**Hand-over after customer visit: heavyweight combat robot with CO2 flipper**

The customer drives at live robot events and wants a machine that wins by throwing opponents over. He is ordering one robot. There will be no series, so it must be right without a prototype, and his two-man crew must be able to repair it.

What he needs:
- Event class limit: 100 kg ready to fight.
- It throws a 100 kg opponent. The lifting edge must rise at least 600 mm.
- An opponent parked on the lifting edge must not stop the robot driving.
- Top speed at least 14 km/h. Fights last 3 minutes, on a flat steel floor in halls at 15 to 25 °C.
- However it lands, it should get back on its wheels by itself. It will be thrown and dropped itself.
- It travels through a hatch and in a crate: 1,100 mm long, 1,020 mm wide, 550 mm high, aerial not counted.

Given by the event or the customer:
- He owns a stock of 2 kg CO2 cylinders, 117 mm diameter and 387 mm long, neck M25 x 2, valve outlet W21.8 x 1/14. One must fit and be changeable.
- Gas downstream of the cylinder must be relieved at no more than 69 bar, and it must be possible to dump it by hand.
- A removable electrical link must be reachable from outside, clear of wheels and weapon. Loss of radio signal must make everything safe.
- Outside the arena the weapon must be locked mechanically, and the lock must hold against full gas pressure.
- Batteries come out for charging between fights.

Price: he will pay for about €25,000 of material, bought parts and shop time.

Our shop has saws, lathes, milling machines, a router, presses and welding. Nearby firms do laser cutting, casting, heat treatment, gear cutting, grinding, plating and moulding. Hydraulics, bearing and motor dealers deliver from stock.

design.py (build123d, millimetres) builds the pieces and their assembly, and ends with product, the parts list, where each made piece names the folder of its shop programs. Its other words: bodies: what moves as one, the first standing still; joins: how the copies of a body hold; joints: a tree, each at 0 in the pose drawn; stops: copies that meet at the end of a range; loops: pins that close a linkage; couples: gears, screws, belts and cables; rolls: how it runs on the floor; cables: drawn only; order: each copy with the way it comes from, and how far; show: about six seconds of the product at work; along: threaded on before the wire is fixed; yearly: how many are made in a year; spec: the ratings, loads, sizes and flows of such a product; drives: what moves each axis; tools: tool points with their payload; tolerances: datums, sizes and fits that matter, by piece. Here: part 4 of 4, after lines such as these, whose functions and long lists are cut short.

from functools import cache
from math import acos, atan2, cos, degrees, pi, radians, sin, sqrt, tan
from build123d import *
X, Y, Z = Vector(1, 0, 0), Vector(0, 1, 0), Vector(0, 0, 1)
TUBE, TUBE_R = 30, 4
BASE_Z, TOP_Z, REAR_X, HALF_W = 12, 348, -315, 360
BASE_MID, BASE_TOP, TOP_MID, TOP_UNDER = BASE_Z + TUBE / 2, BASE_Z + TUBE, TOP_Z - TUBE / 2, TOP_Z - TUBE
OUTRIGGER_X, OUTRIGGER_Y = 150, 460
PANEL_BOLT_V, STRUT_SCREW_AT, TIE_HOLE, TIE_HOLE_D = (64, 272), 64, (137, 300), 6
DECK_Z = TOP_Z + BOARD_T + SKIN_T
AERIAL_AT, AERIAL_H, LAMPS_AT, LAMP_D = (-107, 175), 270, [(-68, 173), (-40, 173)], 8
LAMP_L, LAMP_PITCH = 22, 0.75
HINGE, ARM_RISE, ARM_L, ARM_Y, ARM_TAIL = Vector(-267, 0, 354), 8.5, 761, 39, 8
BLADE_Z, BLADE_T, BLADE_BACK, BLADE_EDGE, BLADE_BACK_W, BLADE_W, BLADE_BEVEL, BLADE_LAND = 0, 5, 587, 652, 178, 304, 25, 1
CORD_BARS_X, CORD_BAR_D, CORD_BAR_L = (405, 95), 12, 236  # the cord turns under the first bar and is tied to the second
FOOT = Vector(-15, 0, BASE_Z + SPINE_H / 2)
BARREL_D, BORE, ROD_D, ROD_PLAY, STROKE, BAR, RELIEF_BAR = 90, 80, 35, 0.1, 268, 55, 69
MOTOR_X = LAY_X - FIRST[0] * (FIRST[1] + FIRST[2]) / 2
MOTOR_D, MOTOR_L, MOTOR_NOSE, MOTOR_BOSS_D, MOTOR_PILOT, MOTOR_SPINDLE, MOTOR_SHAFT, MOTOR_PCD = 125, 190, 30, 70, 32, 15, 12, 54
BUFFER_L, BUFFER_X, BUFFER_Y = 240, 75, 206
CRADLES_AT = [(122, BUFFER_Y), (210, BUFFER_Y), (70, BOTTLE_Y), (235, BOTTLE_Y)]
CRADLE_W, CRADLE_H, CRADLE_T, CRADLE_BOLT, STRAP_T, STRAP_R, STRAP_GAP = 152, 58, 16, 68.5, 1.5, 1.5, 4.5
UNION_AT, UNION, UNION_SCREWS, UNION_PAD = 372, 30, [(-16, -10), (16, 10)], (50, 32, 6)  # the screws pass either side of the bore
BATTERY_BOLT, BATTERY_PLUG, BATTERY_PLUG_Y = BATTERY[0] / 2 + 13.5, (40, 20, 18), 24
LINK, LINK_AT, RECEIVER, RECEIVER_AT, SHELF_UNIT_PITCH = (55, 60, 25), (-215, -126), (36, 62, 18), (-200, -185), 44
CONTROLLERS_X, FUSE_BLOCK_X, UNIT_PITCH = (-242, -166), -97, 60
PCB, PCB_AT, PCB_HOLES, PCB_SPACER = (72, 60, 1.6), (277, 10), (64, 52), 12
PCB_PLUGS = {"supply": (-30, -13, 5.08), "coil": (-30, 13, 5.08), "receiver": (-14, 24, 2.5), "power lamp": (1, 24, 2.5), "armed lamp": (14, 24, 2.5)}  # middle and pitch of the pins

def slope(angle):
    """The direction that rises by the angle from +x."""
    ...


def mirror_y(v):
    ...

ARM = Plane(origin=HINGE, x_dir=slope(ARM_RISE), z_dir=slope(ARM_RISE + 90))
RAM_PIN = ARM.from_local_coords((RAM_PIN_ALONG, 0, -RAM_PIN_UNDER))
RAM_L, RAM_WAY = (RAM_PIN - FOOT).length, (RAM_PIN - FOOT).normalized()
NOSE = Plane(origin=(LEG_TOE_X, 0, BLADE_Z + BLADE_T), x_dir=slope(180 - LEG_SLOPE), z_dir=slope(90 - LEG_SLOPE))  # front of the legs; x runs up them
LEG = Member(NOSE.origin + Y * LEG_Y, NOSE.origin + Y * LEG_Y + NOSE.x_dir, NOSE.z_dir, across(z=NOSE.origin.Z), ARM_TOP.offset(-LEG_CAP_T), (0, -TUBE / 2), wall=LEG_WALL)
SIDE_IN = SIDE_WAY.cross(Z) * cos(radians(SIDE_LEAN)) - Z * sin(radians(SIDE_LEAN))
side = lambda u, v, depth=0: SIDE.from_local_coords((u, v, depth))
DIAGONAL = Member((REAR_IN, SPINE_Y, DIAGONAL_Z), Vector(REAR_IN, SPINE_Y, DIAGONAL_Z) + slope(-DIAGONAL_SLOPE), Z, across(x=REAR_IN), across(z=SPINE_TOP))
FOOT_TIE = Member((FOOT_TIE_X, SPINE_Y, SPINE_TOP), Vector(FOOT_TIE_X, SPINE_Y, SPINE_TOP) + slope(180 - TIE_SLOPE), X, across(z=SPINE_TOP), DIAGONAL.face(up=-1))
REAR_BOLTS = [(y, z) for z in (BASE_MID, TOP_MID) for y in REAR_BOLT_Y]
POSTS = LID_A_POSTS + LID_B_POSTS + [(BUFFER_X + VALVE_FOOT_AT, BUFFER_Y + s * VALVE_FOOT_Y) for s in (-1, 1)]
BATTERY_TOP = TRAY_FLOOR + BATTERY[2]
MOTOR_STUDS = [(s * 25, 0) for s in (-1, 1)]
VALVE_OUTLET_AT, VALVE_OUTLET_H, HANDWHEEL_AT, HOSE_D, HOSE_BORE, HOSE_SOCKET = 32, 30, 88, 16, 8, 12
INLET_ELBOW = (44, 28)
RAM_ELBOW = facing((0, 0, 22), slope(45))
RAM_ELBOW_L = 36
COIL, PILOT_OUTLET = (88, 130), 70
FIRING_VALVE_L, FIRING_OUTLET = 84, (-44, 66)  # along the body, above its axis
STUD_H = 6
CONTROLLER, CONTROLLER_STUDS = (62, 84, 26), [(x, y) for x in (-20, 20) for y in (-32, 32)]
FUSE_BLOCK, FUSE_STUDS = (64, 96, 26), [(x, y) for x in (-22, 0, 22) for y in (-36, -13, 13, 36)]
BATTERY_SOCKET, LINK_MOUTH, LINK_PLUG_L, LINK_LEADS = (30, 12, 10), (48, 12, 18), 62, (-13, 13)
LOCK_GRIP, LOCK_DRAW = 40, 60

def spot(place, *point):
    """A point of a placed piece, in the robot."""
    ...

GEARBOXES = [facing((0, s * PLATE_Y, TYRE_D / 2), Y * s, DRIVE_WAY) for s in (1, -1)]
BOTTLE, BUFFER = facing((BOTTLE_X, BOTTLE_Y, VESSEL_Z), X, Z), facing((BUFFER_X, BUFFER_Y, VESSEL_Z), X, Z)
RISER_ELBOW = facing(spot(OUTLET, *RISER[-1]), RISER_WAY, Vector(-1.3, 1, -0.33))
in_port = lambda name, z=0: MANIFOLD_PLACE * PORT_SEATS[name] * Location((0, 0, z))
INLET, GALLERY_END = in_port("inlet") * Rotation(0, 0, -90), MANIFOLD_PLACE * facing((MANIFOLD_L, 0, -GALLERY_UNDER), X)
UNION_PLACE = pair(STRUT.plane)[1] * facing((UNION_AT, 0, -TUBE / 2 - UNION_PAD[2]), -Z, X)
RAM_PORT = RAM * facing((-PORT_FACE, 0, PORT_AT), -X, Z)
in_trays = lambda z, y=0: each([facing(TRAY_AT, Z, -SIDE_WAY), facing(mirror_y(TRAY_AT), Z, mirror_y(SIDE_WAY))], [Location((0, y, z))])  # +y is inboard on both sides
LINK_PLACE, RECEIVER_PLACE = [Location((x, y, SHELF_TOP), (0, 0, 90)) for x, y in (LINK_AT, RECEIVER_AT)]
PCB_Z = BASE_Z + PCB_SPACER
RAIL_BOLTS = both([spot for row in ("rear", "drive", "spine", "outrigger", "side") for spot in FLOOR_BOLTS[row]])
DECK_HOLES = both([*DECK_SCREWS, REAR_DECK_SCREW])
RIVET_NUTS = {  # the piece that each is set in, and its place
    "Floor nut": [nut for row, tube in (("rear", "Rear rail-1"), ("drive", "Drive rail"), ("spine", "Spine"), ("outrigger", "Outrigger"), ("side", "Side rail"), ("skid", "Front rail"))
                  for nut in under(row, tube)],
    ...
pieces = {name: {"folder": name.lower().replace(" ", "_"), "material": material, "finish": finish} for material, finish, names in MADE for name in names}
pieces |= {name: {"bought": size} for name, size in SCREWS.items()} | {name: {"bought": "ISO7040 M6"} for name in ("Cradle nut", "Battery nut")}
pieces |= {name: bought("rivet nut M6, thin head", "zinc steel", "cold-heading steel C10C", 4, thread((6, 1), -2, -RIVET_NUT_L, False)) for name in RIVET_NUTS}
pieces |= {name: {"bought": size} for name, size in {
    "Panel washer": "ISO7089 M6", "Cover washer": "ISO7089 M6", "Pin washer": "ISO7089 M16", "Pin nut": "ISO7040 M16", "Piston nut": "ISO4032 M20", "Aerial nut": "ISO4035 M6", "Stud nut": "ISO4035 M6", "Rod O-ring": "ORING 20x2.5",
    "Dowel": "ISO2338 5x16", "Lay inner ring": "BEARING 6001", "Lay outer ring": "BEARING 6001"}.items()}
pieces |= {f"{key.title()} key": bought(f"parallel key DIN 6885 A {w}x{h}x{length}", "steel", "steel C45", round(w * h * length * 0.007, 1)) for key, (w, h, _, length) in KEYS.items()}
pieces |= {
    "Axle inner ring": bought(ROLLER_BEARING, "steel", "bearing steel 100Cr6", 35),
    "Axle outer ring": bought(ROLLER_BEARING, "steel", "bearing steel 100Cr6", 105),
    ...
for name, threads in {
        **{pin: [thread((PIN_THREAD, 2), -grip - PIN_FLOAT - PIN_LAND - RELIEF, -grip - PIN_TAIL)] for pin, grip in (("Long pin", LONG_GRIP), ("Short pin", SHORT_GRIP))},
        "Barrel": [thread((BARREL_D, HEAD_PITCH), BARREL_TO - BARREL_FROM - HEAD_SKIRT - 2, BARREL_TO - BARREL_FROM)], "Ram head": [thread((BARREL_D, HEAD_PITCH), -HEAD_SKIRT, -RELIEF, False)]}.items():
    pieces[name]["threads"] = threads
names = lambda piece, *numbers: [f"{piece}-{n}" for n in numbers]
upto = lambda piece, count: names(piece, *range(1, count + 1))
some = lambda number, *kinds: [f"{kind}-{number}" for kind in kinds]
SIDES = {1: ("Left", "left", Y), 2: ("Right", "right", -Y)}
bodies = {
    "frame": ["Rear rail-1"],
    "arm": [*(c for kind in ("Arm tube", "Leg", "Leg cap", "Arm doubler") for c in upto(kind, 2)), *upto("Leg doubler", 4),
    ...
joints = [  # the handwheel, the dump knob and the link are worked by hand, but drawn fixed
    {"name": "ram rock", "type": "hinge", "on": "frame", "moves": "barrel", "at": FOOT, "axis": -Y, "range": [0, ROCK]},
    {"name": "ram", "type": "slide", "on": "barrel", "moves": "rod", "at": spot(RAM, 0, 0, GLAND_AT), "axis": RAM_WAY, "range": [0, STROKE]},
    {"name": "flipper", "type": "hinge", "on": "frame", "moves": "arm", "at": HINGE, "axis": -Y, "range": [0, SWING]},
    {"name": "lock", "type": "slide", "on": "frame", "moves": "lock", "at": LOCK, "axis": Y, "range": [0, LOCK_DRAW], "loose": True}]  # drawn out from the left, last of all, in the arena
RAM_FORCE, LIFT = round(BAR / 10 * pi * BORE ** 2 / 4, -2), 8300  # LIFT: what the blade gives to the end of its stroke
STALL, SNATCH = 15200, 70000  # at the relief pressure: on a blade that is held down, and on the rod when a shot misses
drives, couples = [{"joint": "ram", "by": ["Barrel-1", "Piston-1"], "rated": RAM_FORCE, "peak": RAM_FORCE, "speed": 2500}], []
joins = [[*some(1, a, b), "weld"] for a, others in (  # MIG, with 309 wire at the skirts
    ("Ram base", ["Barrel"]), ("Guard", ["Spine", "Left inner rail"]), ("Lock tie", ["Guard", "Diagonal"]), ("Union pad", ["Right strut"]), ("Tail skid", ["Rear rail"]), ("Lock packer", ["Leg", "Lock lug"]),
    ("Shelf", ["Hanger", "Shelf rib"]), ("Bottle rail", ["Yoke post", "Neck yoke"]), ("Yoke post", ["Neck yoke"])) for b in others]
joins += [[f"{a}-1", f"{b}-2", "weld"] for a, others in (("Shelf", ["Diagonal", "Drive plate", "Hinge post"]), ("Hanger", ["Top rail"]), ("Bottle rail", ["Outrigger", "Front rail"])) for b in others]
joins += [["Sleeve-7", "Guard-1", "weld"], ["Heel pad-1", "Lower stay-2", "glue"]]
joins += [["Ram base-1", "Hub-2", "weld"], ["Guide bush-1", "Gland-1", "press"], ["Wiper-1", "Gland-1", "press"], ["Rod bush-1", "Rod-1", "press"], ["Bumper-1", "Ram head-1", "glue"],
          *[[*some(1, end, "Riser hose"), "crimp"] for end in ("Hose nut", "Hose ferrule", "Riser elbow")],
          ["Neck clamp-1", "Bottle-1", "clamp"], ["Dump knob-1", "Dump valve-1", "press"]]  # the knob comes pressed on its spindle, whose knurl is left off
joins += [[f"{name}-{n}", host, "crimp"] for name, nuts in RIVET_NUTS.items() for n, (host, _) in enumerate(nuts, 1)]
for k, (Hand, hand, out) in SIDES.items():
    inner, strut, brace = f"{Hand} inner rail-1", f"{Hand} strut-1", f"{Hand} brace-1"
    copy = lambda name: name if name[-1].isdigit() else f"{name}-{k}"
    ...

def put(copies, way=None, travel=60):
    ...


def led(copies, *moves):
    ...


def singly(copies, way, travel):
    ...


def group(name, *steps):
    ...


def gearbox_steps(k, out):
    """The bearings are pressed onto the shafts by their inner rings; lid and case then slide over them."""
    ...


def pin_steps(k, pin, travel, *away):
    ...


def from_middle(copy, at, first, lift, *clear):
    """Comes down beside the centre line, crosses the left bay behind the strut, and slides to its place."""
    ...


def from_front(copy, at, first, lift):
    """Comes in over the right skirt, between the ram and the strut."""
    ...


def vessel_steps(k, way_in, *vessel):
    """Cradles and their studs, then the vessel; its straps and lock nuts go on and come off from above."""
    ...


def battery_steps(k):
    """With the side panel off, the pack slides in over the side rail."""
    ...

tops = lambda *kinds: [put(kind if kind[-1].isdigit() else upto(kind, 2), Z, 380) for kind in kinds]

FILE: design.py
sided = lambda kind, travel, first=0: [put(f"{kind}-{k + first}", out, travel) for k, (_, _, out) in SIDES.items()]
PANEL_OUT = {1: -SIDE_IN, 2: -mirror_y(SIDE_IN)}
all_nuts = lambda name: upto(name, len(RIVET_NUTS[name]))
order = [
    # frame
    put("Rear rail-1"), *tops("Spine"), *tops("Cross tie"), *sided("Sleeve", 60, 2), put(upto("Cord bar", 2), Y, 260),
    *tops("Outrigger", "Drive rail", "Side rail", "Front rail", "Bottle rail-1", "Yoke post-1", "Neck yoke-1", "Hinge post", "Foot tie", "Diagonal", "Hinge tie", "Drive plate"),
    *tops("Lower stay", "Upper stay"), put("Shelf-1", -Y, 300), group("guard", put("Guard-1"), put("Sleeve-7", Y)),
    *tops("Corner post", "Rear top rail-1", "Hanger-1", "Shelf rib-1", "Lock tie-1"), put("@guard", Z, 380), *tops("Left inner rail-1", "Right inner rail-1", "Sleeve-1", "Sleeve-2", "Side post", "Left strut-1"),
    group("right strut", put("Right strut-1"), put("Union pad-1", -PANEL_OUT[2])), put("@right strut", Z, 380),
    *[put(f"Side stub-{k}", PANEL_OUT[k], 100) for k in SIDES], *tops("Top rail", "Cross rail"), put(upto("Deck tab", 6), Z), put(upto("Nose cap", 2), X, 80), put(upto("Skirt", 2), X, 120), put("Tail skid-1", -Z, 30),
    put(all_nuts("Floor nut"), -Z, 30), put(all_nuts("Rear nut"), -X, 30), put(all_nuts("Deck nut"), Z, 30), *[put(all_nuts("Panel nut")[k - 1::2], way, 30) for k, way in PANEL_OUT.items()],
    put(upto("Rest pad", 2), X, 80), led("Heel pad-1", X * 130, Z * 330), put("Floor-1", -Z, 30), *[put(upto(*kind), -Z, 30) for kind in (("Skid", 2), ("Skid sleeve", 4), ("Skid washer", 4))], put(upto("Floor bolt", len(RAIL_BOLTS)) + upto("Skid bolt", 4), -Z, 40),
    # electrics
    *[led(f"Battery tray-{k}", Z * 32, SIDES[k][2] * 60 + X * 36, PANEL_OUT[k] * 150) for k in SIDES], put(upto("Tray bolt", 4), -Z, 40),
    *[led(names("Stud nut", 2 * k + 7, 2 * k + 8), Z * 20, SIDES[k][2] * 136 + X * 84) for k in SIDES],
    led("Receiver-1", Z * 5, X * -180), led("Link socket-1", Z * 5, X * -160), *singly(upto("Shelf screw", 4), -Z, 15),
    put(upto("Speed controller", 2) + ["Fuse block-1"], Z, 380), put(upto("Unit screw", 6), -Z, 30), put(upto("Board spacer", 4) + upto("Post", 6), Z), put(upto("Spacer screw", 4) + upto("Post screw", 6), -Z, 30),
    put("Weapon board-1", Z, 380), put(upto("Board screw", 4), Z), put("Board lid-1", Z, 380), led("Front lid-1", Z * 20, Y * -90, Z * 330), put(upto("Top screw", 6), Z, 40),
    # left drive, buffer and manifold
    *gearbox_steps(1, Y), *[from_middle(f"Post-{n + 1}", POSTS[n], 70, 80) for n in (6, 7)], put(names("Post screw", 7, 8), -Z, 30),
    *vessel_steps(1, from_middle, group("buffer", put("Buffer-1"), put("Firing valve-1", -X, 30), put("Buffer adaptor-1", X, 30)), led("@buffer", Vector(0, -20, 30), Vector(0, -34, 42), X * 620),
                  *[from_middle(f"Top screw-{n + 1}", POSTS[n], 110, 0) for n in (6, 7)]),
    group("manifold", put("Manifold-1"), put("Gallery plug-1", -DIAGONAL.plane.x_dir, 30), put("Gallery adaptor-1", DIAGONAL.plane.x_dir, 30),
          *[put(some(1, *kinds), Z, 160) for kinds in (["Inlet elbow"], ["Pilot valve", "Pilot coil"], ["Relief valve"], ["Dump valve", "Dump knob"])]),
    led("@manifold", Vector(30, 0, 46), X * 40, Y * 12, Z * 330), *singly(upto("Manifold bolt", 2), -Y, 55),
    # ram
    group("rod", put("Rod-1"), put("Rod bush-1", Y, 70), put("Rod O-ring-1", -RAM_WAY, 70),
          group("head", put("Gland-1"), put("Guide bush-1", -RAM_WAY), {"put": ["Rod seal-1"], "in_place": "opened"}, put("Wiper-1", RAM_WAY, 30), put("Ram head-1", -RAM_WAY), put(upto("Gland screw", 6), RAM_WAY, 40), put("Bumper-1", -RAM_WAY, 80)),
          put("@head", -RAM_WAY, 490),
          group("piston", put("Piston-1"), {"put": ["Piston seal-1"], "in_place": "opened"}, {"put": upto("Guide ring", 2), "in_place": "opened"}), put("@piston", -RAM_WAY, 90),
          put("Piston washer-1", -RAM_WAY, 40), put("Piston nut-1", -RAM_WAY, 40)),
    group("ram", put("Ram base-1"), put("Hub-2", Y, 120), put("Barrel-1", RAM_WAY, 40), *sided("Hub bush", 40, 2), put("@rod", RAM_WAY, 440), put("Ram adaptor-1", spot(RAM_PORT, 0, 0, 1) - RAM_PORT.position, 40)),
    put("@ram", RAM_WAY, 600), *pin_steps(2, "Long pin-2", 480, X * -220, Z * 30, X * -130),
    # right drive and bottle
    *gearbox_steps(2, -Y),
    *vessel_steps(2, from_front, group("bottle", put("Bottle-1"), put("Neck clamp-1", X, 30), put(some(1, "Bottle valve", "Handwheel"), X, 30)), led("@bottle", Z * 14, Vector(0, 20, 16), Vector(0, 10, 34), X * 620)),
    put(some(1, "Hose nut", "Hose ferrule", "Riser hose", "Riser elbow"), Z, 100),
    led("Hose union-1", -PANEL_OUT[2] * 70, Z * 200), *[led(screw_name, -PANEL_OUT[2] * 50, Y * 45, Z * 200) for screw_name in upto("Union screw", 2)],
    # arm
    group("arm", put("Hub-1"), put(upto("Arm tube", 2), ARM.x_dir, 40), put(names("Sleeve", 5, 6), -Z, 40), put(upto("Arm doubler", 2), -Z, 40), *sided("Leg", 60), put(upto("Leg cap", 2), Z, 30),
          put(["Leg tie-1", *names("Leg doubler", 1, 2)], NOSE.z_dir), put(names("Leg doubler", 3, 4), -NOSE.z_dir), put("Left brace-1", X, 200), put("Right brace-1", X, 200),
          put("Lock packer-1", Y, 30), put("Lock lug-1", Y, 30), put("Blade-1", -Z, 30), put(all_nuts("Cover nut"), ARM.z_dir, 30), put(all_nuts("Nose nut"), NOSE.z_dir, 30), *sided("Hub bush", 40)),
    put("@arm", Z, 500), *pin_steps(1, "Long pin-1", 210, Z * 150), *pin_steps(3, "Short pin-1", 160, Z * 150), put("Lock pin-1", Y),
    # batteries, covers and, last, the link
    *[step for k in SIDES for step in battery_steps(k)],
    put("Rear board-1", -X), put("Rear skin-1", -X), put(upto("Tail hoop", 2), -X), put(upto("Rear bolt", len(REAR_BOLTS)), -X, 80),
    group("left deck", put("Left deck board-1"), put("Left deck skin-1", Z), put(upto("Lamp", 2), Z), put(some(1, "Aerial foot", "Aerial tube"), Z), put(["Aerial nut-1", *upto("Lamp nut", 2)], -Z, 30)), put("@left deck", Z, 160),
    *tops("Right deck board-1", "Right deck skin-1"), put(upto("Deck screw", len(DECK_HOLES)), Z),
    *[step for k, way in PANEL_OUT.items() for step in (put(f"Side panel-{k}", way), put(names("Panel washer", k, k + 2), way), put([*names("Panel bolt", k, k + 2), f"Panel screw-{k}"], way, 40))],
    *[put(step, ARM.z_dir, 40) for step in ("Front cover-1", "Rear cover-1", upto("Cover washer", 4), upto("Cover bolt", 4))], put("Nose face-1", NOSE.z_dir), put(upto("Nose bolt", 4), NOSE.z_dir),
    put("Link plug-1", -X, 120)]


def cable(d, finish, start, *way, end):
    """start and end are (point, direction of travel); a point of the way may be (body, point). Between them the cable runs fair from neighbour to neighbour."""
    stops = [p if isinstance(p, tuple) and isinstance(p[0], str) else ("frame", p) for p in (start[0], *way, end[0])]
    at = [Vector(p) for _, p in stops]
    ways = [start[1], *[(b - a).normalized() + (c - b).normalized() for a, b, c in zip(at, at[1:], at[2:])], end[1]]
    return {"d": d, "finish": finish, "through": [[body, p, Vector(w).normalized()] for (body, _), p, w in zip(stops, at, ways)]}


def twin(d, finishes, starts, *way, ends, apart):
    """Two wires side by side along one way."""
    return [cable(d, finish, a, *[Vector(p) + Vector(apart) * k for p in way], end=b) for k, (finish, a, b) in enumerate(zip(finishes, starts, ends))]


def tie(place, along):
    """A cable tie round a tube and the wires that lie against its side."""
    loop = [spot(place, along, y, z) for y, z in ((-12, 16), (12, 16), (16, 12), (16, -12), (12, -16), (-12, -16), (-24, 0))]
    return cable(2, BLACK, (loop[0], loop[1] - loop[-1]), *loop[1:], end=(loop[0], loop[1] - loop[-1]))


def mouth(place, point, way):
    """A point and a direction on a placed piece."""
    return spot(place, *point), spot(place, *way) - place.position


into = lambda end: (end[0], -Vector(end[1]))
battery_lead = lambda k, n: mouth(in_trays(BATTERY_TOP, BATTERY_PLUG_Y)[k], ((1, -1)[k] * BATTERY_PLUG[0] / 2, (-4, 4)[n], BATTERY_PLUG[2] / 2), X * (1, -1)[k])
link_lead = lambda n: mouth(LINK_PLACE, (LINK_LEADS[n], -LINK[1] / 2, LINK[2] / 2), -Y)
receiver_lead = lambda n: mouth(RECEIVER_PLACE, (8 * n, -RECEIVER[1] / 2, RECEIVER[2] / 2), -Y)
block_lug = lambda n: (Vector(*FUSE_STUDS[n], FUSE_BLOCK[2] + STUD_H) + Vector(FUSE_BLOCK_X, 0, BASE_Z), Z)
controller_lug = lambda k, n: (Vector(*CONTROLLER_STUDS[n], CONTROLLER[2] + STUD_H) + Vector(CONTROLLERS_X[k], 0, BASE_Z), Z)
motor_lug = lambda k, n: (spot(GEARBOXES[k], MOTOR_X + MOTOR_STUDS[n][0], 0, -MOTOR_L - 5) - Z * 4, -Z)
pins = lambda plug, along: [(Vector(*PCB_AT, PCB_Z + PCB[2]) + Vector(PCB_PLUGS[plug][:2]) + along * (s * PCB_PLUGS[plug][2] / 2), Z) for s in (-1, 1)]
on_leg = lambda along, out, front: ("arm", mirror_y(LEG.point(along, -out, front)))
RED, BLACK, WHITE, YELLOW, BLUE, CORD_D = "#d0202a plastic", "black plastic", "#f2f0e8 plastic", "#e6c820 plastic", "#2450a8 plastic", 10
RAM_INLET = mouth(RAM_PORT * RAM_ELBOW, (0, 0, RAM_ELBOW_L), Z)
OVER_LEG = (on_leg(422, -14, 25), Vector(-0.2, 0.8, -0.5))  # where two strands are one loop
round_bar = lambda bar, y, angle: Vector(CORD_BARS_X[bar], y, FOOT.Z) + slope(angle) * ((CORD_BAR_D + CORD_D) / 2)


def cord(y, *way, end, behind=None):
    """One strand: tied to the rear bar, over the outrigger, under the front bar and up to the leg. behind is its y where it must lie on top of its neighbour."""
    rear, z = behind or y, BASE_TOP + CORD_D * (1.5 if behind else 0.5)
    bed = [(OUTRIGGER_X + dx, rear, z) for dx in (-TUBE / 2, TUBE / 2 - TUBE_R)] + [(CRADLES_AT[3][0] + CRADLE_T, rear, z - 7)]
    return cable(CORD_D, WHITE, (round_bar(1, y, 90), X), *bed, round_bar(0, y, 255) - X * 20, round_bar(0, y, 270), round_bar(0, y, 315), round_bar(0, y, 0), round_bar(0, y, 0) + slope(97) * 25, *way, end=end)


# Rails. 24 V, 160 A peak: two 3.6 Ah NiCd packs in parallel, 80 A each, in 10 mm2 wire to the bus block; they are unplugged to be charged or changed.
# From there 16 mm2 wire runs to the removable link (the stop) and back. The 150 A slow fuse feeds the two 80 A controllers, each with one motor, in 10 mm2 wire
# with booted ring lugs; the 3 A fuse beside it feeds the weapon board, so that radio and flipper outlive a blown drive fuse.
# 5 V, 1 A: from the board's converter to the receiver and the lamps. The receiver drives both controllers and the board's weapon input.
# The board's MOSFET switches the 24 V, 0.5 A pilot coil; with the link out or the signal lost, the ram vents and the drives brake.
cables = [
    # Return cord: four strands of 125 % shock cord from the right leg, 15 % stretched at rest and 100 % with the arm open. Its knots are left off
    cord(-106, (386, -102, 205), on_leg(418, 31, 20), on_leg(437, 14, 35), on_leg(434, -12, 28), on_leg(424, -22, 6), on_leg(418, -16, -24), on_leg(419, 16, -25),
         on_leg(433, 21, 3), on_leg(446, 15, 24), end=(on_leg(449, -10, 26), Y), behind=-97),
    cord(-96, (398, -99, 210), on_leg(412, 29, 31), on_leg(425, 12, 29), end=OVER_LEG),
    cord(-50.5, (390, -46, 150), (366, -47, 250), on_leg(410, -22, 0), end=into(OVER_LEG)),
    cord(-40, (398, -38, 200), on_leg(385, -31, -26), on_leg(406, -8, -26), on_leg(408, 16, -25), on_leg(421, 22, 4), end=(on_leg(433, 20, 19), Z)),
    # Hoses: bottle, union, manifold, buffer, firing valve, ram; and the pilot line. Thermoplastic SAE 100R18, good to -55 C; DN6 bends to R32, DN8 and DN10 to R51.
    # The bottle's hose passes behind the return cord's sweep
    cable(HOSE_D, "black rubber", mouth(RISER_ELBOW, (26, 0, 22), X), (300, -60, 292), (311, -37, 213), (308, -82, 161), (268, -168, 174), end=into(mouth(UNION_PLACE, (-64, 0, UNION / 2), -X))),
    cable(13, "black rubber", mouth(UNION_PLACE, (33, 0, UNION / 2 + 26), Z), (94, -122, 205), (82, -106, 126), (92, -66, 79), (126, -10, 78), (156, 36, 120), end=into(mouth(INLET, (INLET_ELBOW[1], 0, INLET_ELBOW[0]), X))),
    cable(13, "black rubber", mouth(GALLERY_END, (0, 0, 30), Z), (290, 107, 33), (375, 113, 34), (416, 156, 63), (399, 195, 91), end=into(mouth(BUFFER, (0, 0, BUFFER_L + 28), Z))),
    cable(18, "black rubber", mouth(BUFFER, (FIRING_OUTLET[1], 0, FIRING_OUTLET[0]), X), (-6, 215, 254), (-45, 183, 283), (-61, 132, 278), end=(("barrel", RAM_INLET[0]), -RAM_INLET[1])),
    cable(6, "black rubber", mouth(in_port("pilot"), (0, 24, PILOT_OUTLET), Y), (83, 162, 188), (26, 172, 200), (4, 197, 188), end=into(mouth(BUFFER, (50, 0, -74), X))),
    # power
    cable(7, RED, battery_lead(0, 0), (170, 338, 77), (100, 297, 50), (0, 278, 28), (-60, 214, 25), (-68, 130, 41), (-72, 71, 80), end=into(block_lug(11))),
    cable(7, BLACK, battery_lead(0, 1), (170, 326, 77), (100, 287, 50), (0, 267, 19), (-74, 224, 21), (-85, 130, 40), (-95, 71, 80), end=into(block_lug(7))),
    cable(7, RED, battery_lead(1, 0), (170, -338, 77), (100, -297, 50), (0, -279, 28), (-74, -224, 25), (-84, -130, 41), (-80, -71, 80), end=into(block_lug(8))),
    cable(7, BLACK, battery_lead(1, 1), (170, -326, 77), (100, -287, 50), (0, -267, 23), (-60, -214, 23), (-68, -120, 47), (-73, -60, 85), end=into(block_lug(9))),
    cable(9, RED, link_lead(0), (-111, -104, 239), (-86, -50, 218), (-98, -36, 120), end=into(block_lug(4))),
    cable(9, RED, link_lead(1), (-133, -90, 246), (-118, -44, 225), (-119, -36, 120), end=into(block_lug(0))),
    cable(7, RED, block_lug(2), (-126, 1, 68), (-139, -20, 68), end=into(controller_lug(1, 2))),
    cable(7, BLACK, block_lug(1), (-123, -1, 76), (-137, 22, 76), end=into(controller_lug(1, 3))),
    cable(7, RED, block_lug(5), (-124, -12, 88), (-195, -14, 92), end=into(controller_lug(0, 2))),
    cable(7, BLACK, block_lug(6), (-124, 12, 88), (-195, 14, 92), end=into(controller_lug(0, 3))),
    cable(7, YELLOW, controller_lug(0, 1), (-242, 50, 84), (-182, 98, 100), end=into(motor_lug(0, 0))),
    cable(7, BLUE, controller_lug(0, 0), (-240, -8, 104), (-165, 48, 112), (-118, 98, 102), end=into(motor_lug(0, 1))),
    cable(7, YELLOW, controller_lug(1, 0), (-178, -52, 80), (-160, -100, 100), end=into(motor_lug(1, 0))),
    cable(7, BLUE, controller_lug(1, 1), (-170, 10, 78), (-136, -56, 92), (-110, -104, 102), end=into(motor_lug(1, 1))),
    # weapon board: supply, pilot coil, lamps and receiver
    cable(3.5, RED, block_lug(10), (-65, -19, 67), (-41, -49, 72), (-14, -58, 74), (30, -65, 75), (100, -54, 107), (175, -50, 119), (220, -43, 107), (231, -18, 66), (240, -9, 53), end=into(pins("supply", Y)[1])),
    cable(3.5, BLACK, block_lug(3), (-90, 25, 66), (-57, -17, 59), (-39, -49, 78), (-14, -60, 78), (30, -72, 68), (130, -61, 66), (205, -31, 59), (237, -15, 45), end=into(pins("supply", Y)[0])),
    *twin(2, (WHITE, WHITE), [mouth(in_port("pilot"), (19, y, COIL[1] - 12), X) for y in (0, 3)], (150, 100, 222), (196, 58, 130), (222, 22, 62), (242, 14, 50), ends=map(into, pins("coil", Y)), apart=Y * 3),
    *[wire for plug, (x, y), k in zip(("power lamp", "armed lamp"), LAMPS_AT, (0, 1)) for wire in twin(
        1.6, (WHITE, WHITE), [((x + dx, y, DECK_Z - LAMP_L), -Z) for dx in (-1, 1)], (x / 2 - 18, y - 16, 327), (-42 + 4 * k, 134, 304), (-44 + 5 * k, 96, 240), (-40 + 5 * k, 52, 190), (0, 66 + 5 * k, 84 + 3 * k), (130, 58 + 5 * k, 70 + 3 * k),
        (215, 30, 50 + 4 * k), (262, 24, 50 + 4 * k), ends=map(into, pins(plug, X)), apart=(1.2, 1.2, 0))],
    cable(3, BLACK, receiver_lead(-1), (-126, -148, 224), (-102, -60, 224), (-128, 20, 170), (-79, 50, 111), (-20, 55, 79), (21, 79, 68), (111, 80, 68), (172, 51, 61), (214, 44, 48), (249, 34, 43),
          end=(Vector(*PCB_AT, PCB_Z + PCB[2]) + Vector(PCB_PLUGS["receiver"][:2]), -Z)),
    cable(3, BLACK, receiver_lead(0), (-137, -169, 240), (-141, -81, 273), (-189, -32, 229), (-237, -30, 100), end=((CONTROLLERS_X[0], -36, BASE_Z + CONTROLLER[2]), -Z)),
    cable(3, BLACK, receiver_lead(1), (-147, -164, 236), (-141, -81, 265), (-156, -38, 200), (-164, -40, 100), end=((CONTROLLERS_X[1], -36, BASE_Z + CONTROLLER[2]), -Z)),
    cable(1.6, BLACK, mouth(RECEIVER_PLACE, (0, 20, RECEIVER[2]), Z), (-232, -150, 290), (-270, -60, 306), (-270, 60, 306), (-200, 150, 322), (-120, 173, 328), end=((*AERIAL_AT, DECK_Z - 24), Z)),
    # cable ties; the first three take the pull off the board's wires
    *[tie(place, 35) for place in FOOT_TIE.places()], tie(DIAGONAL.plane.location, 260),
    cable(3, WHITE, (mirror_y(side(*TIE_HOLE)), PANEL_OUT[2]), mirror_y(side(TIE_HOLE[0] + 6, TIE_HOLE[1] + 4, -8)), (221, -230, 314), end=((325, -230, 418), X + Z)),
    cable(7, WHITE, ((218, -230, 311), X + Z), end=((224, -230, 317), X + Z)),  # its head
    cable(3, WHITE, ((-319, 190, DECK_Z + 75), -Z), (-317, 194, DECK_Z + 12), (-304, 200, DECK_Z + 3), (-280, 214, DECK_Z + 2), (-205, 259, DECK_Z + 2), (-180, 274, DECK_Z + 3), (-168, 281, DECK_Z + 12), end=((-149, 300, DECK_Z + 50), (0.4, 0.4, 0.8))),
]


product = {
    "name": "Heavyweight combat robot with CO2 flipper",
    "yearly": 1,
    "pieces": pieces, "bodies": bodies, "joins": joins, "joints": joints, "couples": couples, "drives": drives, "order": order, "cables": cables,
    # Each case is screwed to its lid over two ground plugs that line up the bearing seats; the dowel holes are reamed through both, and the two stay a pair.
    "tolerances": {"together": [["Gear case", "Gear lid"]]},
    "loops": [{"between": ["rod", "arm"], "at": RAM_PIN, "axis": Y}],
    # The stroke ends where the piston meets the bumper. A shot that misses squeezes it by 30 mm: with the trapped air that is 58 kN on the rod, and 70 kN at the relief
    # pressure. The arm is free for those 6 degrees more
    "stops": [{"joint": "ram", "at": 0, "between": ["Leg-1", "Rest pad-1"]}, {"joint": "ram", "at": STROKE, "between": ["Piston-1", "Bumper-1"]}],
    "rolls": {"along": X, "wheels": [["left wheel", "Tyre-1"], ["right wheel", "Tyre-2"]]},
    "tools": [{"on": "Blade-1", "at": [BLADE_EDGE, 0, BLADE_Z + BLADE_LAND], "payload_kg": 100}],
    "show": [{"move": {"lock": LOCK_DRAW}, "seconds": 0.5}, {"move": {"roll": 350}, "seconds": 1.3}, {"move": {"ram": STROKE}, "seconds": 0.4}, {"move": {"ram": 0}, "seconds": 1.1},
             {"move": {"roll": 0}, "seconds": 1.2}, {"move": {"ram": STROKE}, "seconds": 0.4}, {"move": {"ram": 0}, "seconds": 1}, {"move": {"lock": 0}, "seconds": 0.4}],
    "spec": {"grams": 99400,  # an estimate, just under the 100 kg class limit
             "volts": 24, "watts": 1500, "size": [1090, 920, None],
             "work": [{"drive": "ram", "by": "fluid", "out": "flipper", "travel": 40, "newtons": LIFT * (BLADE_EDGE - HINGE.X), "rated": RAM_FORCE}],
             "loads": [{"in": "Barrel-1", "bar": RELIEF_BAR}, {"in": "Manifold-1", "bar": RELIEF_BAR}, {"on": "Blade-1", "newtons": STALL, "way": -Z, "at": [BLADE_EDGE - 20, 0, BLADE_Z + BLADE_T]},
                       {"on": "Rod-1", "newtons": SNATCH, "way": RAM_WAY, "at": RAM_PIN}]},  # the flying arm against the bumper; it stays within ram, arm and frame
}
